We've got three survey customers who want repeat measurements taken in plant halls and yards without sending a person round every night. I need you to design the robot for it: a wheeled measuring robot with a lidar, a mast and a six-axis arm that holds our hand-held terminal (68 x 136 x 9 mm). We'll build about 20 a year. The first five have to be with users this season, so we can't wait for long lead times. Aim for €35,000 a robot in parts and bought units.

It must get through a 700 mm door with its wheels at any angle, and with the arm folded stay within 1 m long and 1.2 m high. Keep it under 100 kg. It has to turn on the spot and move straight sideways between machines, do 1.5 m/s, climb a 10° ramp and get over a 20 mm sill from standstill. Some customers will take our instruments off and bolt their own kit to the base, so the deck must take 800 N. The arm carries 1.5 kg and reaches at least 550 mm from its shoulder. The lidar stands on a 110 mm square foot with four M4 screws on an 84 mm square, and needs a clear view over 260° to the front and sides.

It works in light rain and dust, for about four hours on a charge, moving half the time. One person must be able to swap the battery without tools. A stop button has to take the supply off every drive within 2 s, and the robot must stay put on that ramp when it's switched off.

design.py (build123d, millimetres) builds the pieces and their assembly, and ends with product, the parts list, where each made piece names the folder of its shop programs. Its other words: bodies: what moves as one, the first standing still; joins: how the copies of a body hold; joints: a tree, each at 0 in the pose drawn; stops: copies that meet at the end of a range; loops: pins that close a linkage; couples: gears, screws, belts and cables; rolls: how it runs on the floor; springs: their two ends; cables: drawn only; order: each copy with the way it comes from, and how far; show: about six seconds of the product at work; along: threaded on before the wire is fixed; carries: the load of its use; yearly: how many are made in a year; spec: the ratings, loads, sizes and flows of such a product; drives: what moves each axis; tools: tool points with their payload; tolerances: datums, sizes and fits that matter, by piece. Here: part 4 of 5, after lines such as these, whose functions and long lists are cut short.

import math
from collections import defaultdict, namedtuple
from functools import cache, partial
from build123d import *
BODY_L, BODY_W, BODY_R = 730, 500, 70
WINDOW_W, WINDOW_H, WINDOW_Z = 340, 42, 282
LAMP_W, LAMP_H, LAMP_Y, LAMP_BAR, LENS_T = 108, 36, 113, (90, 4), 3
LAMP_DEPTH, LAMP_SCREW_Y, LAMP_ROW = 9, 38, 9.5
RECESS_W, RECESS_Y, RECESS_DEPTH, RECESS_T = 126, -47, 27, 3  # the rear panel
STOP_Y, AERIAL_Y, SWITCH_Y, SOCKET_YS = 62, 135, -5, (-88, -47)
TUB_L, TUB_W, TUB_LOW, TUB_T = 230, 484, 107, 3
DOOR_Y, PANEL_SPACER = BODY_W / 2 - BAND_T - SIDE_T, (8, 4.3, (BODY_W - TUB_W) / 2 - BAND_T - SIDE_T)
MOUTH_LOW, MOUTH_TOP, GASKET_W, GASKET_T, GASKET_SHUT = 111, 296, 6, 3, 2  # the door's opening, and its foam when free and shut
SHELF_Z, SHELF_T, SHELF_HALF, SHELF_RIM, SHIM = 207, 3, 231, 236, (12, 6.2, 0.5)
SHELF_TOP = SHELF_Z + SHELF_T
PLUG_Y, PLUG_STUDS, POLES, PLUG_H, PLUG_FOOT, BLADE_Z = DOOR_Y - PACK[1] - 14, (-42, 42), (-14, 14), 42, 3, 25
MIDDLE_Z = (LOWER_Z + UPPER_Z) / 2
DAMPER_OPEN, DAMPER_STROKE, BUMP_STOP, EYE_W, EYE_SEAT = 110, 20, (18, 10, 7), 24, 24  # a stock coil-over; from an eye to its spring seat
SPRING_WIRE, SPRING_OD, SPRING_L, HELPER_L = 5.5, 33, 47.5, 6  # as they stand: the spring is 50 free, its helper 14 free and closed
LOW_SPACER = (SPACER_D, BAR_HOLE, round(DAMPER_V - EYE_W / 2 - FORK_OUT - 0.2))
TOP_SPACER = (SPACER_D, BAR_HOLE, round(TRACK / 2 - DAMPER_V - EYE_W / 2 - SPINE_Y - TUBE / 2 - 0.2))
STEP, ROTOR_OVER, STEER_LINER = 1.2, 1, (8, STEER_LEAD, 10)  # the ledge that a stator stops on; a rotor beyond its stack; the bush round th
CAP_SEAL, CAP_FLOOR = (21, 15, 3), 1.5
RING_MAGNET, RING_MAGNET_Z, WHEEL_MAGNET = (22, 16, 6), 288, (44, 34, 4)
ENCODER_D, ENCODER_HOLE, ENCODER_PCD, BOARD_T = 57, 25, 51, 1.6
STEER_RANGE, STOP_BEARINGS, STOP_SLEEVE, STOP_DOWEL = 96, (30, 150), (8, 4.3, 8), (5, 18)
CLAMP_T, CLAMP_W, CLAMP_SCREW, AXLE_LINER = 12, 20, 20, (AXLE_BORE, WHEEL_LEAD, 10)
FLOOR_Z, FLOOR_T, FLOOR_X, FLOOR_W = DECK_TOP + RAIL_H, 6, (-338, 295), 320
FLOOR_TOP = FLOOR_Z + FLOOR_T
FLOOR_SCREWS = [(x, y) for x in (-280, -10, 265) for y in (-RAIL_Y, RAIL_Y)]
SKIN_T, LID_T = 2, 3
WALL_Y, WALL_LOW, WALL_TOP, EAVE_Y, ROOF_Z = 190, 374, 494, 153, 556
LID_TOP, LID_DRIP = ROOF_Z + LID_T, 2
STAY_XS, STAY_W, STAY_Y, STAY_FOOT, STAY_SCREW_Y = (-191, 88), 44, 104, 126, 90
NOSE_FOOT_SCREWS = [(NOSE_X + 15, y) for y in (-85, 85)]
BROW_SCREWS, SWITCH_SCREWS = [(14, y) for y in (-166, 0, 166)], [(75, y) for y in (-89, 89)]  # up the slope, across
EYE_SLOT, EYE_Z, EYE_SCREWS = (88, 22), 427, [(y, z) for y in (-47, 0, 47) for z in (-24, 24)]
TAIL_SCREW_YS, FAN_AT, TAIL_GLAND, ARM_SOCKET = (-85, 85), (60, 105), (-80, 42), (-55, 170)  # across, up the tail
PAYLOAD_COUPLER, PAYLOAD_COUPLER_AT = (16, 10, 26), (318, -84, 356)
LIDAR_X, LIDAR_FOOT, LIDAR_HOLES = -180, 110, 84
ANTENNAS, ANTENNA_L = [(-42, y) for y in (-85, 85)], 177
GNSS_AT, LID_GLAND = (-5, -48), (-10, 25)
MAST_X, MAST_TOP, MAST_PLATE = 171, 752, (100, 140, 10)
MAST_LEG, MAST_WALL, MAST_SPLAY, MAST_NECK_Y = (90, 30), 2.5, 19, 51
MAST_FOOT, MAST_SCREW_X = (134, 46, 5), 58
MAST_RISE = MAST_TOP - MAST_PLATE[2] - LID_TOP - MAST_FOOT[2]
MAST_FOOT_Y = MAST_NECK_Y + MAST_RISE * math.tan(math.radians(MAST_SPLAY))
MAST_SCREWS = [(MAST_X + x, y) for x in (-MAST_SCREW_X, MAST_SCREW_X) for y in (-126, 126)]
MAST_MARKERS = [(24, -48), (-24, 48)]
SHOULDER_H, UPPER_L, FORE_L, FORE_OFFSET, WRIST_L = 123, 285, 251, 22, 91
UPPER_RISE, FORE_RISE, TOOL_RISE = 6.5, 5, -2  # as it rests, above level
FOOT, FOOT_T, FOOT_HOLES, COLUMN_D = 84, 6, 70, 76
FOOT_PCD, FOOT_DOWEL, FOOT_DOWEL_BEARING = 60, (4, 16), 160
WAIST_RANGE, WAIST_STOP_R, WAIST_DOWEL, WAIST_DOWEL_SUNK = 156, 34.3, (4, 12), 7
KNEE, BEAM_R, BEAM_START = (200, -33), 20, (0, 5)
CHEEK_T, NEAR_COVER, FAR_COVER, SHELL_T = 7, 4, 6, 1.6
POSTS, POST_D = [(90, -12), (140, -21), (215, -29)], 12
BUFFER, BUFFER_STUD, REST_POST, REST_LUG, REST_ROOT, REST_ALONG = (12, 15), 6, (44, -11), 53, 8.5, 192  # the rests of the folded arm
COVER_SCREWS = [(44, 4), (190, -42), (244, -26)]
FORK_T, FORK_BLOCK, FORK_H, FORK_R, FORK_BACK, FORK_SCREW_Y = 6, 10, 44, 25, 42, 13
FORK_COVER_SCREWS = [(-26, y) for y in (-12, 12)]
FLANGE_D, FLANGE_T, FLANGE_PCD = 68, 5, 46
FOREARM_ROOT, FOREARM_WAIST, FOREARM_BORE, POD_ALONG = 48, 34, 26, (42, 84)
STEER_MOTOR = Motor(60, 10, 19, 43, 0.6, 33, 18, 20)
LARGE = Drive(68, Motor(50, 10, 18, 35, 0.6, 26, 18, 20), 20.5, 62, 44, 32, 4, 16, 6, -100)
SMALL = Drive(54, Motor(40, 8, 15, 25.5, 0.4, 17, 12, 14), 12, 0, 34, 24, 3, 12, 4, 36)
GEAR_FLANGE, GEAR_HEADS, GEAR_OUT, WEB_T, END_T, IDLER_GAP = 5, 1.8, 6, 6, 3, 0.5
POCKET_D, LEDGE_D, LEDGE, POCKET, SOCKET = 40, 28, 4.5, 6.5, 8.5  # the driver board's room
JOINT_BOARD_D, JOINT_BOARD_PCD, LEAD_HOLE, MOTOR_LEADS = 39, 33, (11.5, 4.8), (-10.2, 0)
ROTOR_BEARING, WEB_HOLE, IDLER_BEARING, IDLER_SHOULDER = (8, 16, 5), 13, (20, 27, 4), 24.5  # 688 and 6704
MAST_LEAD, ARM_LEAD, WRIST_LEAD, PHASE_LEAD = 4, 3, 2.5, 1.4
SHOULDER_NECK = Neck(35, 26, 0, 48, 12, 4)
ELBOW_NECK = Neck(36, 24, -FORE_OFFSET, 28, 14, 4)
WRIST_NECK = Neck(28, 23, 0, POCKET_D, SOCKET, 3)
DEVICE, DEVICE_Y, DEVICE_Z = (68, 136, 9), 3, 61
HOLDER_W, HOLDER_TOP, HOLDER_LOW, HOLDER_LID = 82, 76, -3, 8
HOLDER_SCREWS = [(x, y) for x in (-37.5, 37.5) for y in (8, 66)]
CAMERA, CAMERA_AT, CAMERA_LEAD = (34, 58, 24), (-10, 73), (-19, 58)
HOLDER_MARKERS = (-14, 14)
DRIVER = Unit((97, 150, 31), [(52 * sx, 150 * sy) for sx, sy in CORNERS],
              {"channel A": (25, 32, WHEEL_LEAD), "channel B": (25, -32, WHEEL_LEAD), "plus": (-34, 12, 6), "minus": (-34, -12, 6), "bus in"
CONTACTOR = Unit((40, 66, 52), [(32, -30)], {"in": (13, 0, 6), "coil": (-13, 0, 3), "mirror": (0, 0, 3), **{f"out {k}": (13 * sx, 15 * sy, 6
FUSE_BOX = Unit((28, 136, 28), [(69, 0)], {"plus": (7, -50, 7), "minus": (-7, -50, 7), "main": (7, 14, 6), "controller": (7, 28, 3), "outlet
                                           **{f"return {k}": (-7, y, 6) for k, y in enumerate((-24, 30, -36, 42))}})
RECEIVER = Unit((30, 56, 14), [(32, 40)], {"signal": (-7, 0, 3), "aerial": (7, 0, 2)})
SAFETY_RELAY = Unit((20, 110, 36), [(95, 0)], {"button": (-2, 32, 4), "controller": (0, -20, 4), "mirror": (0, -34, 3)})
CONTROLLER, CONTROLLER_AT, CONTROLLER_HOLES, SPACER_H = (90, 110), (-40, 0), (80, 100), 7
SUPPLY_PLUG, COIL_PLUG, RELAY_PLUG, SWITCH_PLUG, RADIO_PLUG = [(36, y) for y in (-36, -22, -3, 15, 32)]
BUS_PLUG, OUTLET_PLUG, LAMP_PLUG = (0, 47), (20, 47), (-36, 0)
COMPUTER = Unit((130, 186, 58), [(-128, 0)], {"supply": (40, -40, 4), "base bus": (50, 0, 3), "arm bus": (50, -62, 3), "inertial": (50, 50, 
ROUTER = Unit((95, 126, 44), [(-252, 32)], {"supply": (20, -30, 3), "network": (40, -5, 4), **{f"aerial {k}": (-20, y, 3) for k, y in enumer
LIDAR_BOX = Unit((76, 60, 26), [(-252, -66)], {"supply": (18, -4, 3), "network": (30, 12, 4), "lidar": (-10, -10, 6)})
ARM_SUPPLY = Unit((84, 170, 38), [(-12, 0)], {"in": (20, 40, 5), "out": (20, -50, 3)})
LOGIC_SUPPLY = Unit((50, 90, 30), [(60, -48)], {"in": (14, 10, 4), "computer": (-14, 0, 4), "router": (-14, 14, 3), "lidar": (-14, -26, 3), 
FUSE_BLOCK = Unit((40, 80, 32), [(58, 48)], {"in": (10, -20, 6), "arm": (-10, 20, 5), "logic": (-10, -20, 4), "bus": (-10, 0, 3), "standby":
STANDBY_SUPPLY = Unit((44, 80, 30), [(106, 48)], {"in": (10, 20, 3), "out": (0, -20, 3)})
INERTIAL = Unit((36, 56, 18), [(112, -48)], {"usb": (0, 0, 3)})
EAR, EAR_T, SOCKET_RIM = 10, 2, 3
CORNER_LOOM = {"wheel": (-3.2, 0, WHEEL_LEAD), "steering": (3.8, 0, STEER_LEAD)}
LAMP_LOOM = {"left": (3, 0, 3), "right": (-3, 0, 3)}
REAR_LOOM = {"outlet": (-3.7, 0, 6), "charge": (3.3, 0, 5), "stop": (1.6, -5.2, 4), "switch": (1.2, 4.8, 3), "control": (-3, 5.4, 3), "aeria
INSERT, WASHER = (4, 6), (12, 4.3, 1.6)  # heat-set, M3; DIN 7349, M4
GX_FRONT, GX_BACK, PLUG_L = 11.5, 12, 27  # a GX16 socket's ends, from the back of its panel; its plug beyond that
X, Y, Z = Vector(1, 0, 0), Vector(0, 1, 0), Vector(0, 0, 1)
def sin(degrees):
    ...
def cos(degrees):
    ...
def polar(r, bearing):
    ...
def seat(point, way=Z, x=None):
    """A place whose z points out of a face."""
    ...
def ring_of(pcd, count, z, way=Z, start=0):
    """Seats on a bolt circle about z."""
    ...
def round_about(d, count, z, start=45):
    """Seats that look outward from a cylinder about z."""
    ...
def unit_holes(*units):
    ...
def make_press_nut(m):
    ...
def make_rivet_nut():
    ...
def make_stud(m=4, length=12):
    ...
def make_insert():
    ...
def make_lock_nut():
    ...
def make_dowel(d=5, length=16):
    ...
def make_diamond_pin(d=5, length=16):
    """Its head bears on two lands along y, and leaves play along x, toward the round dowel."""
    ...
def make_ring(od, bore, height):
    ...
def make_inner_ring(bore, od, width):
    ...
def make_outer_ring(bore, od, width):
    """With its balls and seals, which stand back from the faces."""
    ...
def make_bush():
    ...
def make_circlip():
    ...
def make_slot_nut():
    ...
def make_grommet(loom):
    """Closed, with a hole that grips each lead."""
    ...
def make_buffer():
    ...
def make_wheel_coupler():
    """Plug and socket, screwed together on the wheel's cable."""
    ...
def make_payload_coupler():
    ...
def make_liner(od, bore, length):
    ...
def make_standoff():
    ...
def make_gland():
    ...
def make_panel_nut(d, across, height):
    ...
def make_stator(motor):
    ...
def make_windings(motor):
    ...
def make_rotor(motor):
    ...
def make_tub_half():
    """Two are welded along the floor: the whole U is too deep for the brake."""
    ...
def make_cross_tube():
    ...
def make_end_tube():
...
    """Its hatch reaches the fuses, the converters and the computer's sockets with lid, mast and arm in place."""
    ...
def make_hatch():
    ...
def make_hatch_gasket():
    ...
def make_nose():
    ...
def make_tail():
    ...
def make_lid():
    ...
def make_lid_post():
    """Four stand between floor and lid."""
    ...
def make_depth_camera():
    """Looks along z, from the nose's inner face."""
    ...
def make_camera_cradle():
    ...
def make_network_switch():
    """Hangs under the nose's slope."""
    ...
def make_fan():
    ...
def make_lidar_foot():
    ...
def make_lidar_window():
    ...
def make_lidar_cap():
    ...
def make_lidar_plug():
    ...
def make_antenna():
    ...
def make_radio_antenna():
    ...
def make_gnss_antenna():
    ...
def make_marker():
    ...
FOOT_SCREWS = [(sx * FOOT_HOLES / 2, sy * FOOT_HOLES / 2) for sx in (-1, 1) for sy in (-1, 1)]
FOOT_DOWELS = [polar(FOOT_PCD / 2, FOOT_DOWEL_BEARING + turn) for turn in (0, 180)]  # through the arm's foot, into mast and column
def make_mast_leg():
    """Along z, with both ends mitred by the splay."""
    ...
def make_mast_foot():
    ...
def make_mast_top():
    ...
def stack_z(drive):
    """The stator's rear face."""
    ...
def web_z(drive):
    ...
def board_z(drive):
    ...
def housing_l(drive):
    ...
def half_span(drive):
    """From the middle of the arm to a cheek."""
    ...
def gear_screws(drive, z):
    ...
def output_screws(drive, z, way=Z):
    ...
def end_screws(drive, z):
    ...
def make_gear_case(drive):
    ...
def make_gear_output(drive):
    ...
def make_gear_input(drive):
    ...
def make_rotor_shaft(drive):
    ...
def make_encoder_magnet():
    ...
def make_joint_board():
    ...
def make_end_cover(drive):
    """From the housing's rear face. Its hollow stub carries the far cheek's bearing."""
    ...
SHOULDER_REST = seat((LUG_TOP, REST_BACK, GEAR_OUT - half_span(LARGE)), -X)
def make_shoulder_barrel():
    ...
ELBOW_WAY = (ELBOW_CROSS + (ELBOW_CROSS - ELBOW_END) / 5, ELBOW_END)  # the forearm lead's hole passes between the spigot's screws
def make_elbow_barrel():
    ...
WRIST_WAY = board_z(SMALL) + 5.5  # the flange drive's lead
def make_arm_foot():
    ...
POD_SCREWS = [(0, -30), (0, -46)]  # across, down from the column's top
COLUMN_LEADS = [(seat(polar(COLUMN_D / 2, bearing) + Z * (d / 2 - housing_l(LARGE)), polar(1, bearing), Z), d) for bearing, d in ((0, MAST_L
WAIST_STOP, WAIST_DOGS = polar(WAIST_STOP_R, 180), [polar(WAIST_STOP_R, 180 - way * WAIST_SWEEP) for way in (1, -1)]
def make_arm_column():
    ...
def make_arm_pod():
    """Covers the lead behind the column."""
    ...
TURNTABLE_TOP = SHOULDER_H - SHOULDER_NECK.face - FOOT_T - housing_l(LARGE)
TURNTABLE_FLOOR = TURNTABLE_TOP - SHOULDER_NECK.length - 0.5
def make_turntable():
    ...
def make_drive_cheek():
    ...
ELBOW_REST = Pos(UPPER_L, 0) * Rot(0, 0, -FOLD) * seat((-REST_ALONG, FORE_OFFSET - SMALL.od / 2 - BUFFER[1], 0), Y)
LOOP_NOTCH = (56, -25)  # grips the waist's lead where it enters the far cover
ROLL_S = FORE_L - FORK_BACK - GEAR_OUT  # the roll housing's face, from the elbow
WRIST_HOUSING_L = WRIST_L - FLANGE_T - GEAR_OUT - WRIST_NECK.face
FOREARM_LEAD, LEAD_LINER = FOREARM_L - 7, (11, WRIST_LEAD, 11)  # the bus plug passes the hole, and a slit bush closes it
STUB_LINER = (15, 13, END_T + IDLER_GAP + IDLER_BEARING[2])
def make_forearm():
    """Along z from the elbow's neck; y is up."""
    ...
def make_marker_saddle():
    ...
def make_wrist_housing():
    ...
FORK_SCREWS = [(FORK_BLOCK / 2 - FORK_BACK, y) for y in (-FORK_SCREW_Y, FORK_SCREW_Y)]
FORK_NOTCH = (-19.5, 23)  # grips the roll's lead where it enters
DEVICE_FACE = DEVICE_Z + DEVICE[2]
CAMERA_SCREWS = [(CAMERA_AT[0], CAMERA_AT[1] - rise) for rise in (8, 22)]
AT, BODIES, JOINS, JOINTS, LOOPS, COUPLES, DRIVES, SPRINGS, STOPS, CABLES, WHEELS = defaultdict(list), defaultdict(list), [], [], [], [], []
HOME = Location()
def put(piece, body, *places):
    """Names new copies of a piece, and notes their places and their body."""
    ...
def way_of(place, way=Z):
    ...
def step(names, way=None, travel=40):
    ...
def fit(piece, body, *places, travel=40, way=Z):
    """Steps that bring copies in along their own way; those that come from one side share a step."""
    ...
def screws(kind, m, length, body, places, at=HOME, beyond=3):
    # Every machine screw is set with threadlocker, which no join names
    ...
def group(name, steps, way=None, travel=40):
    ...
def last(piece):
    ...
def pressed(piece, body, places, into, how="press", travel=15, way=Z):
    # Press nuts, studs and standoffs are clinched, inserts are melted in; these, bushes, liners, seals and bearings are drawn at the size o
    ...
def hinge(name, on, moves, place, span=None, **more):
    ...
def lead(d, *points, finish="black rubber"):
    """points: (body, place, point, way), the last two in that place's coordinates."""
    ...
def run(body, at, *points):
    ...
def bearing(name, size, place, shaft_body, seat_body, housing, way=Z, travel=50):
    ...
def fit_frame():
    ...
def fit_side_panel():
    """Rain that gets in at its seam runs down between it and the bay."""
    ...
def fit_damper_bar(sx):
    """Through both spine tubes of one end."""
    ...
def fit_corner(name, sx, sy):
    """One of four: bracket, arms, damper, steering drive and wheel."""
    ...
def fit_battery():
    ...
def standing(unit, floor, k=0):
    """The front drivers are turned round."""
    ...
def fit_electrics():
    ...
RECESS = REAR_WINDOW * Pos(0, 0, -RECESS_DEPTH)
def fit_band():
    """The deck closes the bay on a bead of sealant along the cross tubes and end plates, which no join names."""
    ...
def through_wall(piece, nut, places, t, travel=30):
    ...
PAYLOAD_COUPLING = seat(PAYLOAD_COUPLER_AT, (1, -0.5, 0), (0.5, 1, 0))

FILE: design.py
def fit_housing():
    steps = fit("Floor plate", "frame", Pos(0, 0, FLOOR_Z))
    steps += screws("Button", 5, 12, "frame", [Pos(x, y, FLOOR_TOP) for x, y in FLOOR_SCREWS])
    for piece, unit in zip(("Computer", "Router", "Lidar interface", "Arm supply", "Logic supply", "Fuse block", "Standby supply", "Inertial sensor"), HOUSED):
        steps += fit(piece, "frame", Pos(*unit.places[0], FLOOR_TOP), travel=120) + screws("Button", 4, 8, "frame", [Pos(x, y, FLOOR_TOP + EAR_T) for x, y in unit_holes(unit)])
    for place in (Location((x, 0, 0), (0, 0, turn)) for x in STAY_XS for turn in (0, 180)):
        post = put("Lid post", "frame", place)
        steps += group(post[0], [step(post)] + pressed("Press nut M4", "frame", [place * seat((0, STAY_SCREW_Y, ROOF_Z - LID_T), -Z)], post[0]), Z, 80)
    steps += screws("Button", 4, 8, "frame", [Pos(x, y, FLOOR_TOP + LID_T) for x, y in STAY_FEET])
    nose, behind = put("Nose", "frame", HOME), NOSE_AT * Pos(0, 0, -SKIN_T)
    inner = [step(nose)] + pressed("Press nut M4", "frame", [SLOPE_AT * seat((*p, -SKIN_T), -Z) for p in BROW_SCREWS], nose[0])
    inner += group("depth camera", [step(put("Camera cradle", "frame", behind))] + fit("Depth camera", "frame", behind), X)
    inner += fit("Tapping screw", "frame", *[NOSE_AT * Pos(y, z) for y, z in EYE_SCREWS], travel=12)
    steps += group("nose", inner, -X) + screws("Button", 4, 8, "frame", [Pos(x, y, FLOOR_TOP + SKIN_T) for x, y in NOSE_FOOT_SCREWS])
    tail = put("Tail", "frame", HOME)
    inner = [step(tail)] + pressed("Press nut M4", "frame", [seat((x, y, ROOF_Z - SKIN_T), -Z) for x, y in TAIL_TOP_SCREWS], tail[0], travel=4)
    inner += fit("Fan", "frame", TAIL_AT * seat((*FAN_AT, -SKIN_T), -Z)) + screws("Button", 4, 12, "frame", [Pos(*p) for p in FAN_SCREWS], TAIL_AT)
    inner += through_wall("Gland", "Gland nut", [TAIL_AT * Pos(*TAIL_GLAND)], SKIN_T)
    outlet = TAIL_AT * Pos(*ARM_SOCKET)
    inner += fit("Arm socket", "frame", outlet * Pos(0, 0, -SKIN_T), way=-Z, travel=20) + fit("Socket nut", "frame", outlet) + fit("Arm plug", "frame", outlet * Pos(0, 0, GX_FRONT - SKIN_T))
    steps += group("tail", inner, X, 60) + screws("Button", 4, 8, "frame", [Pos(x, y, FLOOR_TOP + SKIN_T) for x, y in TAIL_FOOT_SCREWS])
    for piece, s in (("Left side", -1), ("Right side", 1)):
        side = put(piece, "frame", HOME)
        inner = [step(side)] + pressed("Press nut M4", "frame", [seat((x, y, ROOF_Z - SKIN_T), -Z) for x, y in LID_EDGE_SCREWS if s * y > 0], side[0])
        inner += pressed("Press nut M5", "frame", [seat((x, y, ROOF_Z - SKIN_T), -Z) for x, y in MAST_SCREWS if s * y > 0], side[0])
        if s > 0:
            inner += pressed("Press nut M4", "frame", [HATCH_AT * seat((*p, -SKIN_T), -Z) for p in HATCH_SCREWS], side[0]) + pressed("Hatch gasket", "frame", [HATCH_AT], side[0], "glue")
        steps += group(piece.lower(), inner, s * Y, 80)
    steps += fit("Hatch", "frame", HATCH_AT * Pos(0, 0, GASKET_SHUT)) + screws("Button", 4, 10, "frame", [Pos(*p, GASKET_SHUT + SKIN_T) for p in HATCH_SCREWS], HATCH_AT)
    steps += fit("Payload coupler", "frame", PAYLOAD_COUPLING, way=Y)
    steps += screws("Button", 4, 8, "frame", [Pos(x, y, FLOOR_TOP + SKIN_T) for x, y in SIDE_FEET])
    lid, lidar = put("Lid", "frame", HOME), Pos(LIDAR_X, 0, LID_TOP)
    inner = [step(lid)] + pressed("Press nut M4", "frame", [seat((x, y, ROOF_Z), -Z) for x, y in LIDAR_SCREWS], lid[0])
    inner += fit("Network switch", "frame", SLOPE_AT * Pos(SWITCH_SCREWS[0][0], 0), way=-Z) + screws("Button", 4, 10, "frame", [Pos(*p, LID_T) for p in SWITCH_SCREWS], SLOPE_AT)
    inner.append(step([put(f"Lidar {part}", "frame", lidar)[0] for part in ("foot", "window", "cap", "plug")], Z))
    inner += screws("Cap", 4, 12, "frame", [Pos(x, y, LID_TOP + 6) for x, y in LIDAR_SCREWS])
    inner += through_wall("Antenna", "Antenna nut", [Pos(*p, LID_TOP) for p in ANTENNAS], LID_T) + through_wall("Satellite antenna", "Antenna nut", [Pos(*GNSS_AT, LID_TOP)], LID_T)
    inner += through_wall("Gland", "Gland nut", [Pos(*LID_GLAND, LID_TOP)], LID_T)
    steps += group("lid", inner, Z, 80)
    steps += screws("Button", 4, 8, "frame", [SLOPE_AT * Pos(*p, LID_T) for p in BROW_SCREWS] + [Pos(x, y, LID_TOP) for x, y in LID_EDGE_SCREWS + TAIL_TOP_SCREWS])
    return steps + screws("Button", 4, 10, "frame", [Pos(x, y, LID_TOP) for x, y in STAY_SCREWS])


def fit_mast():
    top = put("Mast top", "frame", Pos(MAST_X, 0, MAST_TOP))
    middle = LID_TOP + MAST_FOOT[2] + MAST_RISE / 2
    sides = [Location((MAST_X, 0, 0), (0, 0, turn)) for turn in (0, 180)]
    legs = put("Mast leg", "frame", *[side * Location((0, (MAST_NECK_Y + MAST_FOOT_Y) / 2, middle), (MAST_SPLAY, 0, 0)) for side in sides])
    feet = put("Mast foot", "frame", *[side * Pos(0, MAST_FOOT_Y, LID_TOP) for side in sides])
    JOINS.extend([leg, plate, "weld"] for leg, foot in zip(legs, feet) for plate in (top[0], foot))  # TIG fillet welds
    return group("mast", [step(top), step(legs, -Z), step(feet, -Z)], Z) + screws("Button", 5, 16, "frame", [Pos(x, y, LID_TOP + MAST_FOOT[2]) for x, y in MAST_SCREWS])


# The arm's frames. Each joint's z runs out of its reducer.
SHOULDER = Vector(MAST_X, 0, MAST_TOP + SHOULDER_H)
ELBOW = SHOULDER + Vector(cos(UPPER_RISE), 0, sin(UPPER_RISE)) * UPPER_L
FORE, TOOL = Vector(-cos(FORE_RISE), 0, sin(FORE_RISE)), Vector(-cos(TOOL_RISE), 0, sin(TOOL_RISE))
FOREARM = seat(ELBOW + Y.cross(FORE) * FORE_OFFSET, FORE, -Y)
WRIST = (FOREARM * Pos(0, 0, FORE_L)).position
UPPER_ARM, FORK = seat(SHOULDER, -Y, ELBOW - SHOULDER), seat(WRIST, -Y, FORE)
FLANGE = seat(WRIST + TOOL * WRIST_L, TOOL, -Y)
WAIST_AT = Pos(MAST_X, 0, MAST_TOP + FOOT_T + housing_l(LARGE))
SHOULDER_AT = seat(SHOULDER, -Y, -Z) * Pos(0, 0, half_span(LARGE) - GEAR_OUT)
ELBOW_AT = seat(ELBOW, -Y, FORE) * Pos(0, 0, half_span(LARGE) - GEAR_OUT)
ROLL_AT = FOREARM * Pos(0, 0, ROLL_S)
PITCH_AT = seat(WRIST, -Y, TOOL) * Pos(0, 0, half_span(SMALL) - GEAR_OUT)
SPIN_AT = FLANGE * Pos(0, 0, -FLANGE_T - GEAR_OUT)

NEAR_CHEEK, FAR_CHEEK = (UPPER_ARM * Pos(0, 0, s * half_span(LARGE)) for s in (1, -1))
NEAR_FORK, FAR_FORK = (FORK * Pos(0, 0, s * half_span(SMALL)) for s in (1, -1))


def fit_joint(name, drive, piece, at, body, driven, output_at=None, closed=False):
    """Builds a joint in its housing, which is on body. output_at: the frame of the link that the reducer's output is bolted to."""
    size, rotor, out = "Large" if drive is LARGE else "Small", f"{name} rotor", way_of(at)
    housing, stack = put(piece, body, at), at * Pos(0, 0, stack_z(drive))
    stator = put(f"{size} stator", body, stack) + put(f"{size} windings", body, stack)
    steps = [step(housing)] + bearing("Bearing 688", ROTOR_BEARING, at * Pos(0, 0, web_z(drive) - ROTOR_BEARING[2]), rotor, body, housing[0]) + [step(stator, out, 50)]
    shaft = put(f"{size} rotor shaft", rotor, at)
    inner = [step(shaft)] + pressed(f"{size} rotor", rotor, [stack], shaft[0], "glue", 25)
    inner += pressed("Encoder magnet", rotor, [at * Pos(0, 0, web_z(drive) - WEB_T - 1.5)], shaft[0], "glue", way=-Z)
    unit = put(f"{size} reducer case", body, at) + put(f"{size} reducer output", driven, output_at or at) + put(f"{size} reducer input", rotor, at)
    steps += group(rotor, inner, out, 55) + [step(unit, out, 30)] + screws("Cap", 3, 30 if drive.sunk else 8, body, gear_screws(drive, GEAR_HEADS), at)
    steps += fit("Joint board", body, at * Pos(0, 0, board_z(drive)) * Rot(180, 0, 0), travel=20)
    steps += screws("Cap", 2, 6, body, ring_of(JOINT_BOARD_PCD, 2, board_z(drive) - BOARD_T, -Z, 90), at)
    if closed:
        rear = at * Pos(0, 0, -housing_l(drive))
        steps += fit(f"{size} end cover", body, rear, way=-Z, travel=10) + screws("Flat", 3, 8, body, end_screws(drive, -END_T), rear)
        steps += pressed("Stub liner", body, [rear], last(f"{size} end cover"), way=-Z)
    JOINS.extend([[stator[0], housing[0], "glue"], [last("Bearing 688 inner ring"), shaft[0], "press"]])
    coil, web = (drive.motor.od + drive.motor.gap_d) / 4, web_z(drive)
    level, bend = web + PHASE_LEAD, 3 * PHASE_LEAD
    lead(PHASE_LEAD, *run(body, at, (-coil, 0, level, X), (MOTOR_LEADS[0] - bend, 0, level, X), (*MOTOR_LEADS, level - bend, -Z), (*MOTOR_LEADS, board_z(drive), -Z)), finish="red plastic")  # three PTFE leads as one
    hinge(rotor, body, rotor, at)
    COUPLES.append({"follows": rotor, "drive": name, "ratio": drive.ratio, "between": [unit[2], unit[1]], "unit": True})
    rated, peak = (27, 37) if drive is LARGE else (3, 8)
    DRIVES.append({"joint": name, "by": [stator[0], last(f"{size} rotor")], "rated": rated, "peak": peak, "speed": {"waist": 180, "shoulder": 195, "elbow": 180}.get(name, 225), "brake": False})
    return steps


def idler(cheek, place, body, stub_body, stub):
    steps = bearing("Bearing 6704", IDLER_BEARING, place * Pos(0, 0, -IDLER_BEARING[2]), stub_body, body, cheek, travel=10)
    JOINS.append([last("Bearing 6704 inner ring"), stub, "press"])
    return steps


def fit_wrist():
    """From the fork outward."""
    block = ROLL_AT * Pos(0, 0, GEAR_OUT)
    steps = fit("Fork block", "fork", block, travel=10) + screws("Flat", 3, 16, "fork", output_screws(SMALL, FORK_BLOCK), block)
    wrist = fit_joint("pitch", SMALL, "Wrist barrel", PITCH_AT, "wrist", "fork", NEAR_FORK * Pos(0, 0, -GEAR_OUT), True)
    wrist += group("flange drive", fit_joint("spin", SMALL, "Wrist housing", SPIN_AT, "wrist", "flange"), TOOL, 15)
    wrist += screws("Flat", 3, 10, "wrist", round_about(SMALL.od, 4, SOCKET / 2 - WRIST_HOUSING_L), SPIN_AT)
    wrist += fit("Fork drive cheek", "fork", NEAR_FORK, travel=10) + screws("Flat", 3, 12, "fork", output_screws(SMALL, FORK_T), NEAR_FORK)
    steps += group("wrist", wrist, -Y, 70) + screws("Flat", 3, 12, "fork", [Pos(*p, FORK_T) for p in FORK_SCREWS], NEAR_FORK)
    cheek = put("Fork idler cheek", "fork", FAR_FORK)
    steps += group("fork idler", [step(cheek)] + idler(cheek[0], FAR_FORK, "fork", "wrist", last("Small end cover")), Y, 15)
    steps += screws("Flat", 3, 12, "fork", [seat((*p, -FORK_T), -Z) for p in FORK_SCREWS], FAR_FORK)
    for piece, place, height, length in (("Near fork cover", NEAR_FORK, NEAR_COVER, 8), ("Far fork cover", FAR_FORK * Rot(180, 0, 0), FAR_COVER, 10)):
        steps += fit(piece, "fork", place * Pos(0, 0, FORK_T), travel=10) + screws("Flat", 3, length, "fork", [Pos(*p, FORK_T + height) for p in FORK_COVER_SCREWS], place)
    flange = FLANGE * Pos(0, 0, -FLANGE_T)
    return steps + fit("Tool flange", "flange", flange, travel=15) + screws("Flat", 3, 10, "flange", output_screws(SMALL, FLANGE_T), flange)


def marked(body, piece, *places):
    return pressed("Insert", body, places, piece) + fit("Marker", body, *places, travel=10)


def fit_tool():
    steps = fit("Device holder", "flange", FLANGE, travel=10) + screws("Cap", 4, 12, "flange", ring_of(FLANGE_PCD, 4, 7, start=45), FLANGE)
    steps.append(step(put("Device", "flange", FLANGE * Pos(0, DEVICE_Y, DEVICE_Z)) + put("Device screen", "flange", FLANGE * Pos(0, DEVICE_Y, DEVICE_FACE)), TOOL, 15))
    lid = FLANGE * Pos(0, 0, DEVICE_FACE)
    steps += marked("flange", "Device holder-1", *[FLANGE * seat((x, HOLDER_TOP, DEVICE_Z - 5.5), Y) for x in HOLDER_MARKERS])
    inner = [step(put("Holder lid", "flange", lid))] + fit("Camera", "flange", lid * Pos(*CAMERA_AT, HOLDER_LID))
    inner += screws("Flat", 3, 12, "flange", [seat((*p, 0), -Z) for p in CAMERA_SCREWS], lid)
    return steps + group("holder lid", inner, TOOL, 15) + fit("Holder screw", "flange", *[lid * Pos(*p, HOLDER_LID) for p in HOLDER_SCREWS], travel=20)


def fit_arm():
    foot, posts = Pos(MAST_X, 0, MAST_TOP), POSTS + [REST_POST]
    base = fit_joint("waist", LARGE, "Arm column", WAIST_AT, "frame", "shoulder") + pressed("Waist dowel", "frame", [WAIST_AT * Pos(WAIST_STOP - Z * WAIST_DOWEL_SUNK)], "Arm column-1")
    plate = [step(put("Arm foot", "frame", foot))] + pressed("Foot dowel", "frame", [foot * Pos(p + Z * (FOOT_T - FOOT_DOWEL[1]) / 2) for p in FOOT_DOWELS], "Arm foot-1")
    base += group("arm foot", plate, -Z) + screws("Flat", 5, 16, "frame", ring_of(FOOT_PCD, 4, 0, -Z, 45), foot)
    steps = group("arm base", base, Z) + screws("Cap", 5, 14, "frame", [Pos(x, y, FOOT_T) for x, y in FOOT_SCREWS], foot)
    steps += fit("Marker", "frame", *[foot * Pos(*p) for p in MAST_MARKERS], travel=10)
    table = [step(put("Turntable", "shoulder", WAIST_AT))]
    table += pressed("Waist dowel", "shoulder", [WAIST_AT * seat(p + Z * (GEAR_OUT + WAIST_DOWEL_SUNK), -Z) for p in WAIST_DOGS], "Turntable-1")
    steps += group("turntable", table, Z, 15) + screws("Flat", 4, 12, "shoulder", output_screws(LARGE, TURNTABLE_FLOOR), WAIST_AT)
    steps += group("shoulder", fit_joint("shoulder", LARGE, "Shoulder barrel", SHOULDER_AT, "shoulder", "upper arm", NEAR_CHEEK * Pos(0, 0, -GEAR_OUT), True), Z, 25)
    shoulder_stub = last("Large end cover")
    steps += fit("Buffer", "shoulder", SHOULDER_AT * SHOULDER_REST, travel=10)
    steps += screws("Flat", 4, 20, "shoulder", round_about(COLUMN_D, 4, TURNTABLE_TOP - SHOULDER_NECK.length / 2), WAIST_AT)
    steps += fit("Arm pod", "frame", WAIST_AT, way=X) + screws("Cap", 3, 8, "frame", [seat((COLUMN_D / 2 + 3, y, z), X) for y, z in POD_SCREWS], WAIST_AT)
    steps += fit("Drive cheek", "upper arm", NEAR_CHEEK, travel=10) + screws("Flat", 4, 12, "upper arm", output_screws(LARGE, CHEEK_T), NEAR_CHEEK)
    elbow, tube_at = NEAR_CHEEK * Pos(UPPER_L, 0), FOREARM * Pos(0, 0, ELBOW_NECK.face)
    fore = fit_joint("elbow", LARGE, "Elbow barrel", ELBOW_AT, "forearm", "upper arm", elbow * Pos(0, 0, -GEAR_OUT), True)
    fore += fit("Forearm", "forearm", tube_at, travel=20) + screws("Flat", 4, 16, "forearm", round_about(FOREARM_ROOT, 4, ELBOW_NECK.length / 2), tube_at)
    fore += pressed("Lead liner", "forearm", [tube_at * seat((0, SMALL.od / 2, FOREARM_LEAD), Y)], "Forearm-1")
    fore += fit("Marker saddle", "forearm", tube_at, way=Y) + screws("Cap", 3, 8, "forearm", [seat((0, FOREARM_WAIST / 2 + 4, z), Y) for z in POD_ALONG], tube_at)
    fore += marked("forearm", "Marker saddle-1", tube_at * seat((0, FOREARM_WAIST / 2 + 24, sum(POD_ALONG) / 2 + 8), Y))
    fore += group("roll drive", fit_joint("forearm roll", SMALL, "Wrist housing", ROLL_AT, "forearm", "fork"), FORE, 15)
    fore += screws("Flat", 3, 10, "forearm", round_about(SMALL.od, 4, SOCKET / 2 - WRIST_HOUSING_L), ROLL_AT)
    steps += group("forearm", fore + fit_wrist(), Y, 90) + screws("Flat", 4, 12, "upper arm", output_screws(LARGE, CHEEK_T), elbow)
    steps += fit("Arm post", "upper arm", *[UPPER_ARM * Pos(*p) for p in posts], way=-Z) + screws("Flat", 5, 16, "upper arm", [Pos(*p, CHEEK_T) for p in posts], NEAR_CHEEK)
    shell = [step(put("Arm shell", "upper arm", UPPER_ARM))] + pressed("Insert", "upper arm", [UPPER_ARM * ELBOW_REST], "Arm shell-1")
    steps += group("arm shell", shell + fit("Buffer", "upper arm", UPPER_ARM * ELBOW_REST, travel=10), Y, 70)
    cheek = put("Idler cheek", "upper arm", FAR_CHEEK)
    inner = [step(cheek)] + idler(cheek[0], FAR_CHEEK, "upper arm", "shoulder", shoulder_stub) + idler(cheek[0], FAR_CHEEK * Pos(UPPER_L, 0), "upper arm", "forearm", last("Large end cover"))
    steps += group("idler cheek", inner, Y, 15) + screws("Flat", 5, 16, "upper arm", [seat((*p, -CHEEK_T), -Z) for p in posts], FAR_CHEEK)
    steps += fit("Near arm cover", "upper arm", NEAR_CHEEK * Pos(0, 0, CHEEK_T), travel=10) + screws("Flat", 3, 10, "upper arm", [Pos(*p, CHEEK_T + NEAR_COVER) for p in COVER_SCREWS], NEAR_CHEEK)
    steps += fit("Far arm cover", "upper arm", FAR_CHEEK * Pos(0, 0, -CHEEK_T), way=-Z, travel=10) + screws("Flat", 3, 12, "upper arm", [seat((*p, -CHEEK_T - FAR_COVER), -Z) for p in COVER_SCREWS], FAR_CHEEK)
    level = FORE_RISE - TOOL_RISE
    hinge("waist", "frame", "shoulder", WAIST_AT, [-WAIST_RANGE, WAIST_RANGE])
    hinge("shoulder", "shoulder", "upper arm", seat(SHOULDER, -Y), [0, 195], after={"elbow": 170})  # folded, the tool would meet the mast
    hinge("elbow", "upper arm", "forearm", seat(ELBOW, Y), [0, 175])
    hinge("forearm roll", "forearm", "fork", ROLL_AT, [-102, 102])
    hinge("pitch", "fork", "wrist", seat(WRIST, Y), [level - 75, level + 75], after={"elbow": 60})
    hinge("spin", "wrist", "flange", FLANGE, [-120, 120])
    STOPS.extend({"joint": joint, "at": end, "between": pair} for joint, end, pair in (
        ("waist", WAIST_RANGE, ["Waist dowel-1", "Waist dowel-2"]), ("waist", -WAIST_RANGE, ["Waist dowel-1", "Waist dowel-3"]),
        ("shoulder", 0, [last("Arm post"), "Buffer-1"]), ("elbow", 0, ["Wrist housing-1", "Buffer-2"])))
    return steps + fit_tool()


ORDER = fit_frame()
for end, sx in (("front", -1), ("rear", 1)):
    ORDER += fit_damper_bar(sx) + fit_corner(f"{end} left", sx, -1) + fit_corner(f"{end} right", sx, 1)
ORDER += fit_side_panel() + fit_battery() + fit_electrics() + fit_band() + fit_housing() + fit_mast() + fit_arm()


# ================================================================ harness
def terminal(unit, floor, name, k=0):
    return (standing(unit, floor, k) * Pos(*unit.sockets[name][:2], unit.size[2])).position


def fixed(d, *points, finish="black rubber"):
    lead(d, *run("frame", HOME, *points), finish=finish)


def leaving(point, d, toward, level=None):
    """Up from a terminal, and round into a level run."""
    level = level or point.Z + 4 * d
    way = Vector(toward[0] - point.X, toward[1] - point.Y).normalized()
    rise = [(point.X, point.Y, level - 4 * d, Z)] if level - 4 * d > point.Z + 2 else []
    return [(*point, Z), *rise, (point.X + 4 * d * way.X, point.Y + 4 * d * way.Y, level, way)]


def arriving(point, d, origin, level=None):
    return [(x, y, z, -way) for x, y, z, way in leaving(point, d, origin, level)[::-1]]


def arch(d, a, b, level=None, finish="black rubber"):
    level = level or max(a.Z, b.Z) + 4 * d
    fixed(d, *leaving(a, d, tuple(b), level), *arriving(b, d, tuple(a), level), finish=finish)


def wire_base():
    """The 5, 6 and 7 mm leads between battery, fuses, contactor and drivers are single cores; every other lead holds all its cores."""
    fuse, contactor, relay, receiver, driver = [partial(terminal, unit, SHELF_TOP) for unit in (FUSE_BOX, CONTACTOR, SAFETY_RELAY, RECEIVER, DRIVER)]
    board = lambda x, y: Vector(CONTROLLER_AT[0] + x, CONTROLLER_AT[1] + y, SHELF_TOP + SPACER_H + BOARD_T)
    gap = -(SHELF_HALF + TUB_W / 2) / 2
    for x, end, finish in ((POLES[1], fuse("plus"), "red plastic"), (POLES[0], fuse("minus"), "black rubber")):
        fixed(7, (x, PLUG_Y - 4, TUB_LOW + TUB_T + PLUG_H, Z), (x, gap, 202, Z), (x, gap, 236, Z), (x + 4, gap + 30, 268, (0.3, 1, 0.2)), *arriving(end, 7, (x + 16, -150), 276), finish=finish)
    arch(5, fuse("main"), contactor("in"), 288, "red plastic")
    for k in range(4):
        arch(6, contactor(f"out {k}"), driver("plus", k), 288 + 7 * (k < 2), "red plastic")
        arch(6, fuse(f"return {k}"), driver("minus", k), 276 + 7 * (k % 2))  # from the minus bar
    arch(3, fuse("controller"), board(*SUPPLY_PLUG), 276, "red plastic")
    arch(2.5, board(*COIL_PLUG), contactor("coil"))
    arch(4, board(*RELAY_PLUG), relay("controller"), 282)
    arch(3, contactor("mirror"), relay("mirror"), 286)
    arch(3, board(*RADIO_PLUG), receiver("signal"))
    arch(3, board(*BUS_PLUG), driver("bus in", 1))
    for a, b in ((1, 3), (3, 2), (2, 0)):
        arch(3, driver("bus out", a), driver("bus in", b), 255 if a != 3 else 291)
    wall, back, cups = TUB_L / 2, RECESS.position.X, RECESS_T + GX_BACK
    for y, _, d in LAMP_LOOM.values():
        s, through = math.copysign(1, y), [(-x, y, MIDDLE_Z, -X) for x in (wall - 14, wall + 60)]
        fixed(d, *leaving(board(LAMP_PLUG[0], LAMP_PLUG[1] + s), d, (-wall, y), MIDDLE_Z), *through, (-305, 70 * s, 278, (-1, 2 * s, 0)), (-340, LAMP_Y * s, WINDOW_Z, -X), (LAMP_DEPTH + BOARD_T - BODY_L / 2, LAMP_Y * s, WINDOW_Z, -X))
    for name, start, x, y, z in (("stop", relay("button"), BODY_L / 2 - 34, STOP_Y, 0), ("switch", board(*SWITCH_PLUG), back - 32, SWITCH_Y, 0), ("control", board(*OUTLET_PLUG), back - cups, SOCKET_YS[0], 3),
                                 ("outlet", fuse("outlet"), back - cups, SOCKET_YS[0], -1.6), ("charge", fuse("charge"), back - cups, SOCKET_YS[1], 0), ("aerial", receiver("aerial"), BODY_L / 2 - 10, AERIAL_Y, 0)):
        dy, dz, d = REAR_LOOM[name]
        through = [(wall + run_on, dy, MIDDLE_Z + dz, X) for run_on in (-7, 40)]
        round_damper = [(312, 60, WINDOW_Z - 14, (1, 1.5, 0))] * (abs(y) > 100)
        fixed(d, *leaving(start, d, (start.X if name == "stop" else wall, dy), MIDDLE_Z + dz), *through, *round_damper, (x - 12, y, WINDOW_Z + z, X), (x, y, WINDOW_Z + z, X))


def wire_housing():
    on = lambda unit, name: terminal(unit, FLOOR_TOP, name)
    through = lambda gland, way, *depths: [(*(gland * Pos(0, 0, z)).position, way_of(gland, way)) for z in depths]
    plug, half = RECESS * Pos(SOCKET_YS[0], 0, GX_FRONT - RECESS_T + PLUG_L), PAYLOAD_COUPLER[2] / 2
    fixed(6, (*plug.position, X), (396, -90, 305, Z), (372, -100, 329, (-1, -0.6, 0)), (345, -126, 332, (-0.7, -1, 0.1)), (334, -160, 338, (0.2, -1, 0.1)), (366, -174, 345, (1, 0.3, 0.1)), (380, -142, 349, (-0.2, 1, 0.1)),
          (356, -110, 353, (-1, 0.8, 0.1)), *through(PAYLOAD_COUPLING, -Z, half, -half), (270, -74, 353, -X), *through(TAIL_AT * Pos(*TAIL_GLAND), -Z, 26, -8), (128, -62, 404, (-1, 0.8, 0.1)),
          *arriving(on(FUSE_BLOCK, "in"), 6, (128, -62), 406))
    for d, a, b, level in ((5, on(FUSE_BLOCK, "arm"), on(ARM_SUPPLY, "in"), None), (4, on(FUSE_BLOCK, "logic"), on(LOGIC_SUPPLY, "in"), None), (3, on(FUSE_BLOCK, "standby"), on(STANDBY_SUPPLY, "in"), None),
                           (4, on(LOGIC_SUPPLY, "computer"), on(COMPUTER, "supply"), None), (3, on(LOGIC_SUPPLY, "router"), on(ROUTER, "supply"), 426), (3, on(LOGIC_SUPPLY, "lidar"), on(LIDAR_BOX, "supply"), 432)):
        arch(d, a, b, level, "red plastic")
    arch(3, on(FUSE_BLOCK, "bus"), on(COMPUTER, "base bus"), 438)
    arch(3, on(INERTIAL, "usb"), on(COMPUTER, "inertial"))
    fan = TAIL_AT * Pos(FAN_AT[0] - 30, FAN_AT[1], -20)
    fixed(2, *leaving(on(LOGIC_SUPPLY, "fan"), 2, (150, 0), 400), (*(fan * Pos(-14, 0)).position, Y), (*fan.position, Y))
    eye = NOSE_AT * Pos(30, 0, -SKIN_T - 25)
    fixed(4, (*eye.position, X), *arriving(on(COMPUTER, "camera"), 4, tuple(eye.position), EYE_Z))
    for d, y, end in ((4, -63, on(LIDAR_BOX, "network")), (4, 9, on(COMPUTER, "network")), (4, 27, on(ROUTER, "network")), (3, -9, on(LOGIC_SUPPLY, "switch"))):
        port = SLOPE_AT * Pos(SWITCH_SCREWS[0][0] + 25, y, -14)
        turn = port.position + Vector(38, 0, -4)
        fixed(d, (*port.position, way_of(SLOPE_AT, X)), (*turn, (1, 0, -1.2)), (end.X, end.Y, end.Z + 30, -Z), (*end, -Z))
    for k, (x, y) in enumerate(ANTENNAS + [GNSS_AT]):
        fixed(3, (x, y, LID_TOP - 10, -Z), (x - 40, 0.7 * y, 490, (-1, 0, -0.3)), *arriving(on(ROUTER, f"aerial {k}"), 3, (x, y), 455))
    gland = Pos(*LID_GLAND, LID_TOP)
    fixed(6, (LIDAR_X + 68, 0, LID_TOP + 41, Z), (-106, 18, 642, (0.4, 0.4, 1)), (-62, 26, 664, X), (-16, 25, 626, (0.3, 0, -1)), *through(gland, -Z, 26, -8), (-60, 0, 470, (-1, -0.4, -0.2)),
          *arriving(on(LIDAR_BOX, "lidar"), 6, (-60, 0), 446))
    outlet = TAIL_AT * Pos(*ARM_SOCKET, -SKIN_T)
    for bearing, start, level in ((270, on(ARM_SUPPLY, "out"), 450), (150, on(COMPUTER, "arm bus"), 470), (30, on(STANDBY_SUPPLY, "out"), 460)):
        cup = outlet * Pos(polar(2.5, bearing))
        fixed(3, *leaving(start, 3, (200, ARM_SOCKET[0]), level), *through(cup, Z, -GX_BACK - 30, -GX_BACK))
    fixed(MAST_LEAD, *through(outlet, Z, GX_FRONT + PLUG_L), (296, -42, 515, (0.4, 0.3, 1)), (322, -14, 600, (0.2, 0.2, 1)), (338, -10, 690, Z), (304, -12, 760, (-1, 0, 0.5)),
          *through(WAIST_AT * COLUMN_LEADS[0][0], -Z, 24, -21))


def service_loop(stub, cover, at, board, layer, d, r_in, r_out, sweep, end, back=0, aside=0):
    """From a joint's board out through its hollow stub, and anticlockwise round the cover to the bearing end. It winds up like a clock spring as the joint turns, and isn't twisted.
    back: how far behind the axis it rises; aside: how far it lies outside the middle of a pair."""
    bend = 3 * d
    curl = (r_in ** 2 - (bend - back) ** 2) / 2 / r_in
    lead_in, count = math.degrees(math.atan2(curl, bend - back)), math.ceil(sweep / 50)
    start, centre = at * Rot(0, 0, end - sweep - lead_in), Vector(bend - back, curl, layer)
    curled = [(*(centre + polar(curl + aside, turn - 90)), polar(1, turn)) for turn in (0, (lead_in + 90) / 2)]
    wound = [(*(polar(r_in + (r_out - r_in) * k / count + aside, turn) + Z * layer), polar(1, turn + 90)) for k, turn in enumerate(lead_in + sweep * k / count for k in range(count + 1))]
    return run(stub, start, (-back, -aside, board, -Z), (-back, -aside, layer + bend, -Z)) + run(cover, start, *curled, *wound)


def backward(points):
    return [(body, at, point, -Vector(way)) for body, at, point, way in points[::-1]]


def wire_arm():
    under = lambda drive: board_z(drive) - BOARD_T
    layer = lambda drive, t: -half_span(drive) - t - (FAR_COVER - SHELL_T) / 2
    deep, shallow = layer(LARGE, CHEEK_T), layer(SMALL, FORK_T)
    stub = lambda drive: half_span(drive) - GEAR_OUT + under(drive)
    shoulder = lambda aside: service_loop("shoulder", "upper arm", UPPER_ARM, stub(LARGE), deep, ARM_LEAD, 24.6, 27.3, 300, 300, aside=aside)
    x, y = LOOP_NOTCH
    # The loop over the waist is 350 long; turned and raised to both ends, the arm takes 260 of it.
    lead(ARM_LEAD, *shoulder(1.6), *run("upper arm", UPPER_ARM, (x - 20, y + 11, deep, (1, 0.3, 0)), (x - 10, y + 12.5, deep, X), (x, y + 2.5, deep, -Y), (x, y - 7, deep, -Y), (90, -60, deep, X)),
         *run("frame", HOME, (322, 34, 800, (0.2, -0.2, -1)), (300, 22, 766, (-1, 0.1, -0.4)), (258, 52, 762, (-1, 0.9, 0)), (203, 80, 761, -X)), *run("frame", WAIST_AT * COLUMN_LEADS[1][0], (0, 0, 8, -Z), (0, 0, -21, -Z)))
    elbow = service_loop("forearm", "upper arm", UPPER_ARM * Pos(UPPER_L, 0), stub(LARGE), deep, ARM_LEAD, 23, 28.5, 320, 120)
    lead(ARM_LEAD, *shoulder(-1.6), *run("upper arm", UPPER_ARM, (35, -10.8, deep, (1, 0.3, 0)), (56, -8.5, deep, X), (KNEE[0] - 10, KNEE[1] + 8, deep, X)), *backward(elbow))
    start, end = ELBOW_WAY
    lead(ARM_LEAD, *run("forearm", ELBOW_AT, (*end, start - end), (*start, start - end)), *run("forearm", FOREARM, (0, 0, ELBOW_NECK.face + 60, Z), (0, -5, ROLL_S + under(SMALL), Z)))
    hole, (x, y) = ELBOW_NECK.face + FOREARM_LEAD, FORK_NOTCH
    pitch = service_loop("wrist", "fork", FORK, stub(SMALL), shallow, WRIST_LEAD, 15.8, -x, 380, 180, back=4)
    lead(WRIST_LEAD, *run("forearm", FOREARM, (0, 3, ROLL_S + under(SMALL), -Z), (0, 14, hole, Y), (0, SMALL.od / 2 + 2, hole, Y), (-14, 58, hole + 32, (-0.4, 0, 1))),
         *run("fork", FORK, (-32, -58, shallow, (1, 0.6, 0)), (x, -y - 8, shallow, Y)), *backward(pitch))
    lead(WRIST_LEAD, *run("wrist", PITCH_AT, (12, 0, WRIST_WAY, X), (WRIST_NECK.face + WRIST_HOUSING_L + under(SMALL), 0, WRIST_WAY, X)))
    lead(3, *run("flange", FLANGE, (*CAMERA_LEAD, DEVICE_FACE - 0.4, Z), (*CAMERA_LEAD, DEVICE_FACE + HOLDER_LID, Z)))


wire_base()
wire_housing()
wire_arm()

if __name__ == "__main__":
    assembly = Compound(children=[
        *[at * make_tub_half() for at in AT["Tub half"]],  # Tub half
        *[at * make_cross_tube() for at in AT["Cross tube"]],  # Cross tube
        *[at * make_spine_tube() for at in AT["Spine tube"]],  # Spine tube
        *[at * make_end_tube() for at in AT["End tube"]],  # End tube
        *[at * make_tie_tube() for at in AT["Tie tube"]],  # Tie tube
        *[at * make_side_plate() for at in AT["Side plate"]],  # Side plate
        *[at * make_door_frame() for at in AT["Door frame"]],  # Door frame
        *[at * make_door_gasket() for at in AT["Door gasket"]],  # Door gasket
        *[at * make_glide() for at in AT["Glide"]],  # Glide
        *[at * make_rivet_nut() for at in AT["Rivet nut"]],  # Rivet nut
        *[at * make_stud() for at in AT["Stud"]],  # Stud
        *[at * make_grommet(CORNER_LOOM) for at in AT["Grommet"]],  # Grommet
        *[at * make_grommet(LAMP_LOOM) for at in AT["Lamp grommet"]],  # Lamp grommet
        *[at * make_grommet(REAR_LOOM) for at in AT["Rear grommet"]],  # Rear grommet
        *[at * make_battery_plug() for at in AT["Battery plug"]],  # Battery plug
        *[at * make_battery_blade() for at in AT["Battery blade"]],  # Battery blade
        *[at * make_lock_nut() for at in AT["Lock nut"]],  # Lock nut
        *[at * make_shelf() for at in AT["Shelf"]],  # Shelf
        *[at * make_ring(*SHIM) for at in AT["Shim"]],  # Shim
        *[at * make_standoff() for at in AT["Standoff"]],  # Standoff
        *[at * make_pivot_bracket() for at in AT["Pivot bracket"]],  # Pivot bracket
        *[at * make_swing_arm() for at in AT["Swing arm"]],  # Swing arm
        *[at * make_bush() for at in AT["Bush"]],  # Bush
        *[at * make_damper_body() for at in AT["Damper body"]],  # Damper body
        *[at * make_damper_rod() for at in AT["Damper rod"]],  # Damper rod
        *[at * make_coil_spring(SPRING_L) for at in AT["Damper spring"]],  # Damper spring
        *[at * make_coil_spring(HELPER_L) for at in AT["Helper spring"]],  # Helper spring
        *[at * make_ring(*BUMP_STOP) for at in AT["Bump stop"]],  # Bump stop
        *[at * make_damper_bar() for at in AT["Damper bar"]],  # Damper bar
        *[at * make_ring(*TOP_SPACER) for at in AT["Top spacer"]],  # Top spacer
        *[at * make_ring(*LOW_SPACER) for at in AT["Low spacer"]],  # Low spacer
        *[at * make_pivot_pin() for at in AT["Pivot pin"]],  # Pivot pin
        *[at * make_circlip() for at in AT["Circlip"]],  # Circlip
        *[at * make_damper_pin() for at in AT["Damper pin"]],  # Damper pin
        *[at * make_steering_carrier() for at in AT["Steering carrier"]],  # Steering carrier
        *[at * make_liner(*STEER_LINER) for at in AT["Motor lead bush"]],  # Motor lead bush
        *[at * make_ring(*STOP_SLEEVE) for at in AT["Stop sleeve"]],  # Stop sleeve
        *[at * make_wave_housing() for at in AT["Strain wave housing"]],  # Strain wave housing
        *[at * make_wave_output() for at in AT["Strain wave output"]],  # Strain wave output
        *[at * make_wave_input() for at in AT["Strain wave input"]],  # Strain wave input
        *[at * make_stator(STEER_MOTOR) for at in AT["Steering stator"]],  # Steering stator
        *[at * make_windings(STEER_MOTOR) for at in AT["Steering windings"]],  # Steering windings
        *[at * make_rotor_hub() for at in AT["Rotor hub"]],  # Rotor hub
        *[at * make_rotor(STEER_MOTOR) for at in AT["Steering rotor"]],  # Steering rotor
        *[at * make_leg_plate() for at in AT["Leg plate"]],  # Leg plate
        *[at * make_cable_sleeve() for at in AT["Cable sleeve"]],  # Cable sleeve
        *[at * make_ring(*RING_MAGNET) for at in AT["Steering encoder ring"]],  # Steering encoder ring
        *[at * make_steering_cap() for at in AT["Steering cap"]],  # Steering cap
        *[at * make_ring(*CAP_SEAL) for at in AT["Cap seal"]],  # Cap seal
        *[at * make_encoder_board() for at in AT["Encoder board"]],  # Encoder board
        *[at * make_leg() for at in AT["Leg"]],  # Leg
        *[at * make_dowel() for at in AT["Dowel"]],  # Dowel
        *[at * make_diamond_pin() for at in AT["Diamond pin"]],  # Diamond pin
        *[at * make_dowel(*STOP_DOWEL) for at in AT["Stop dowel"]],  # Stop dowel
        *[at * make_wheel_coupler() for at in AT["Wheel coupler"]],  # Wheel coupler
        *[at * make_axle() for at in AT["Axle"]],  # Axle
        *[at * make_key() for at in AT["Key"]],  # Key
        *[at * make_liner(*AXLE_LINER) for at in AT["Axle liner"]],  # Axle liner
        *[at * make_stator_carrier() for at in AT["Stator carrier"]],  # Stator carrier
        *[at * make_hub_stator() for at in AT["Hub stator"]],  # Hub stator
        *[at * make_hub_windings() for at in AT["Hub windings"]],  # Hub windings
        *[at * make_inner_cover() for at in AT["Inner cover"]],  # Inner cover
        *[at * make_inner_ring(*INNER_BEARING) for at in AT["Bearing 6004 inner ring"]],  # Bearing 6004 inner ring
        *[at * make_outer_ring(*INNER_BEARING) for at in AT["Bearing 6004 outer ring"]],  # Bearing 6004 outer ring
        *[at * make_shaft_seal() for at in AT["Shaft seal"]],  # Shaft seal
        *[at * make_rim() for at in AT["Rim"]],  # Rim
        *[at * make_magnet_ring() for at in AT["Magnet ring"]],  # Magnet ring
        *[at * make_tyre() for at in AT["Tyre"]],  # Tyre
        *[at * make_outer_cover() for at in AT["Outer cover"]],  # Outer cover

        *[at * make_inner_ring(*OUTER_BEARING) for at in AT["Bearing 6003 inner ring"]],  # Bearing 6003 inner ring
        *[at * make_outer_ring(*OUTER_BEARING) for at in AT["Bearing 6003 outer ring"]],  # Bearing 6003 outer ring
        *[at * make_ring(*WHEEL_MAGNET) for at in AT["Wheel encoder ring"]],  # Wheel encoder ring
        *[at * make_axle_clamp() for at in AT["Axle clamp"]],  # Axle clamp
        *[at * make_side_panel() for at in AT["Side panel"]],  # Side panel
        *[at * make_stud() for at in AT["White stud"]],  # White stud
        *[at * make_stud(4, 16) for at in AT["Long white stud"]],  # Long white stud
        *[at * make_ring(*PANEL_SPACER) for at in AT["Panel spacer"]],  # Panel spacer
        *[at * make_battery() for at in AT["Battery"]],  # Battery
        *[at * make_battery_door() for at in AT["Battery door"]],  # Battery door
        *[at * make_door_panel() for at in AT["Door panel"]],  # Door panel
        *[at * make_lock_barrel() for at in AT["Lock barrel"]],  # Lock barrel
        *[at * make_lock_plug() for at in AT["Lock plug"]],  # Lock plug
        *[at * make_panel_nut(19, 22, 3) for at in AT["Lock ring nut"]],  # Lock ring nut
        *[at * make_lock_tongue() for at in AT["Lock tongue"]],  # Lock tongue
        *[at * make_ring(*WASHER) for at in AT["Washer"]],  # Washer
        *[at * make_cased_unit(DRIVER, 11) for at in AT["Servo driver"]],  # Servo driver
        *[at * make_cased_unit(SAFETY_RELAY) for at in AT["Safety relay"]],  # Safety relay
        *[at * make_cased_unit(CONTACTOR) for at in AT["Contactor"]],  # Contactor
        *[at * make_cased_unit(FUSE_BOX) for at in AT["Fuse box"]],  # Fuse box
        *[at * make_cased_unit(RECEIVER) for at in AT["Radio receiver"]],  # Radio receiver
        *[at * make_controller_board() for at in AT["Controller board"]],  # Controller board
        *[at * make_deck() for at in AT["Deck"]],  # Deck
        *[at * make_rail() for at in AT["Rail"]],  # Rail
        *[at * make_slot_nut() for at in AT["Slot nut"]],  # Slot nut
        *[at * make_band_end() for at in AT["Band end"]],  # Band end
        *[at * make_press_nut(4) for at in AT["Press nut M4"]],  # Press nut M4
        *[at * make_lamp_bezel() for at in AT["Lamp bezel"]],  # Lamp bezel
        *[at * make_lamp_lens() for at in AT["Lamp lens"]],  # Lamp lens
        *[at * make_lamp_board() for at in AT["Lamp board"]],  # Lamp board
        *[at * make_lamp_potting() for at in AT["Lamp potting"]],  # Lamp potting
        *[at * make_band_strip() for at in AT["Band strip"]],  # Band strip
        *[at * make_rear_panel() for at in AT["Rear panel"]],  # Rear panel
        *[at * make_stop_body() for at in AT["Stop button"]],  # Stop button
        *[at * make_stop_head() for at in AT["Stop button head"]],  # Stop button head
        *[at * make_main_switch() for at in AT["Main switch"]],  # Main switch
        *[at * make_panel_nut(16, 19, 3) for at in AT["Panel nut M16"]],  # Panel nut M16
        *[at * make_panel_socket(10) for at in AT["Payload socket"]],  # Payload socket
        *[at * make_panel_nut(16, 18, 2) for at in AT["Socket nut"]],  # Socket nut
        *[at * make_cable_plug() for at in AT["Payload plug"]],  # Payload plug
        *[at * make_panel_socket(4) for at in AT["Charge socket"]],  # Charge socket
        *[at * make_socket_cap() for at in AT["Socket cap"]],  # Socket cap
        *[at * make_radio_antenna() for at in AT["Radio antenna"]],  # Radio antenna
        *[at * make_payload_coupler() for at in AT["Payload coupler"]],  # Payload coupler
        *[at * make_panel_socket(8) for at in AT["Arm socket"]],  # Arm socket
        *[at * make_cable_plug() for at in AT["Arm plug"]],  # Arm plug
        *[at * make_floor_plate() for at in AT["Floor plate"]],  # Floor plate
        *[at * make_cased_unit(COMPUTER, 15) for at in AT["Computer"]],  # Computer
        *[at * make_cased_unit(ROUTER) for at in AT["Router"]],  # Router
        *[at * make_cased_unit(LIDAR_BOX) for at in AT["Lidar interface"]],  # Lidar interface
        *[at * make_cased_unit(ARM_SUPPLY, 13) for at in AT["Arm supply"]],  # Arm supply
        *[at * make_cased_unit(LOGIC_SUPPLY, 6) for at in AT["Logic supply"]],  # Logic supply
        *[at * make_cased_unit(FUSE_BLOCK) for at in AT["Fuse block"]],  # Fuse block
        *[at * make_cased_unit(STANDBY_SUPPLY) for at in AT["Standby supply"]],  # Standby supply
        *[at * make_cased_unit(INERTIAL) for at in AT["Inertial sensor"]],  # Inertial sensor
        *[at * make_lid_post() for at in AT["Lid post"]],  # Lid post
        *[at * make_nose() for at in AT["Nose"]],  # Nose
        *[at * make_camera_cradle() for at in AT["Camera cradle"]],  # Camera cradle
        *[at * make_depth_camera() for at in AT["Depth camera"]],  # Depth camera
        *[at * make_tail() for at in AT["Tail"]],  # Tail
        *[at * make_fan() for at in AT["Fan"]],  # Fan
        *[at * make_gland() for at in AT["Gland"]],  # Gland
        *[at * make_panel_nut(12, 17, 4) for at in AT["Gland nut"]],  # Gland nut
        *[at * make_left_side() for at in AT["Left side"]],  # Left side
        *[at * make_press_nut(5) for at in AT["Press nut M5"]],  # Press nut M5
        *[at * make_right_side() for at in AT["Right side"]],  # Right side
        *[at * make_hatch() for at in AT["Hatch"]],  # Hatch
        *[at * make_hatch_gasket() for at in AT["Hatch gasket"]],  # Hatch gasket
        *[at * make_lid() for at in AT["Lid"]],  # Lid
        *[at * make_network_switch() for at in AT["Network switch"]],  # Network switch
        *[at * make_lidar_foot() for at in AT["Lidar foot"]],  # Lidar foot
        *[at * make_lidar_window() for at in AT["Lidar window"]],  # Lidar window
        *[at * make_lidar_cap() for at in AT["Lidar cap"]],  # Lidar cap
        *[at * make_lidar_plug() for at in AT["Lidar plug"]],  # Lidar plug
        *[at * make_antenna() for at in AT["Antenna"]],  # Antenna
        *[at * make_panel_nut(6.3, 8, 2) for at in AT["Antenna nut"]],  # Antenna nut
        *[at * make_gnss_antenna() for at in AT["Satellite antenna"]],  # Satellite antenna
        *[at * make_mast_top() for at in AT["Mast top"]],  # Mast top
        *[at * make_mast_leg() for at in AT["Mast leg"]],  # Mast leg
        *[at * make_mast_foot() for at in AT["Mast foot"]],  # Mast foot
        *[at * make_arm_column() for at in AT["Arm column"]],  # Arm column
        *[at * make_stator(LARGE.motor) for at in AT["Large stator"]],  # Large stator
        *[at * make_windings(LARGE.motor) for at in AT["Large windings"]],  # Large windings
        *[at * make_inner_ring(*ROTOR_BEARING) for at in AT["Bearing 688 inner ring"]],  # Bearing 688 inner ring
        *[at * make_outer_ring(*ROTOR_BEARING) for at in AT["Bearing 688 outer ring"]],  # Bearing 688 outer ring
        *[at * make_rotor_shaft(LARGE) for at in AT["Large rotor shaft"]],  # Large rotor shaft
        *[at * make_rotor(LARGE.motor) for at in AT["Large rotor"]],  # Large rotor
        *[at * make_encoder_magnet() for at in AT["Encoder magnet"]],  # Encoder magnet
        *[at * make_gear_case(LARGE) for at in AT["Large reducer case"]],  # Large reducer case
        *[at * make_gear_output(LARGE) for at in AT["Large reducer output"]],  # Large reducer output
        *[at * make_gear_input(LARGE) for at in AT["Large reducer input"]],  # Large reducer input
        *[at * make_joint_board() for at in AT["Joint board"]],  # Joint board
        *[at * make_arm_foot() for at in AT["Arm foot"]],  # Arm foot
        *[at * make_dowel(*FOOT_DOWEL) for at in AT["Foot dowel"]],  # Foot dowel
        *[at * make_dowel(*WAIST_DOWEL) for at in AT["Waist dowel"]],  # Waist dowel
        *[at * make_buffer() for at in AT["Buffer"]],  # Buffer
        *[at * make_marker() for at in AT["Marker"]],  # Marker
        *[at * make_turntable() for at in AT["Turntable"]],  # Turntable
        *[at * make_shoulder_barrel() for at in AT["Shoulder barrel"]],  # Shoulder barrel
        *[at * make_end_cover(LARGE) for at in AT["Large end cover"]],  # Large end cover
        *[at * make_liner(*STUB_LINER) for at in AT["Stub liner"]],  # Stub liner
        *[at * make_arm_pod() for at in AT["Arm pod"]],  # Arm pod
        *[at * make_drive_cheek() for at in AT["Drive cheek"]],  # Drive cheek
        *[at * make_elbow_barrel() for at in AT["Elbow barrel"]],  # Elbow barrel
        *[at * make_forearm() for at in AT["Forearm"]],  # Forearm
        *[at * make_liner(*LEAD_LINER) for at in AT["Lead liner"]],  # Lead liner
        *[at * make_marker_saddle() for at in AT["Marker saddle"]],  # Marker saddle
        *[at * make_insert() for at in AT["Insert"]],  # Insert
        *[at * make_wrist_housing() for at in AT["Wrist housing"]],  # Wrist housing
        *[at * make_stator(SMALL.motor) for at in AT["Small stator"]],  # Small stator
        *[at * make_windings(SMALL.motor) for at in AT["Small windings"]],  # Small windings
        *[at * make_rotor_shaft(SMALL) for at in AT["Small rotor shaft"]],  # Small rotor shaft
        *[at * make_rotor(SMALL.motor) for at in AT["Small rotor"]],  # Small rotor
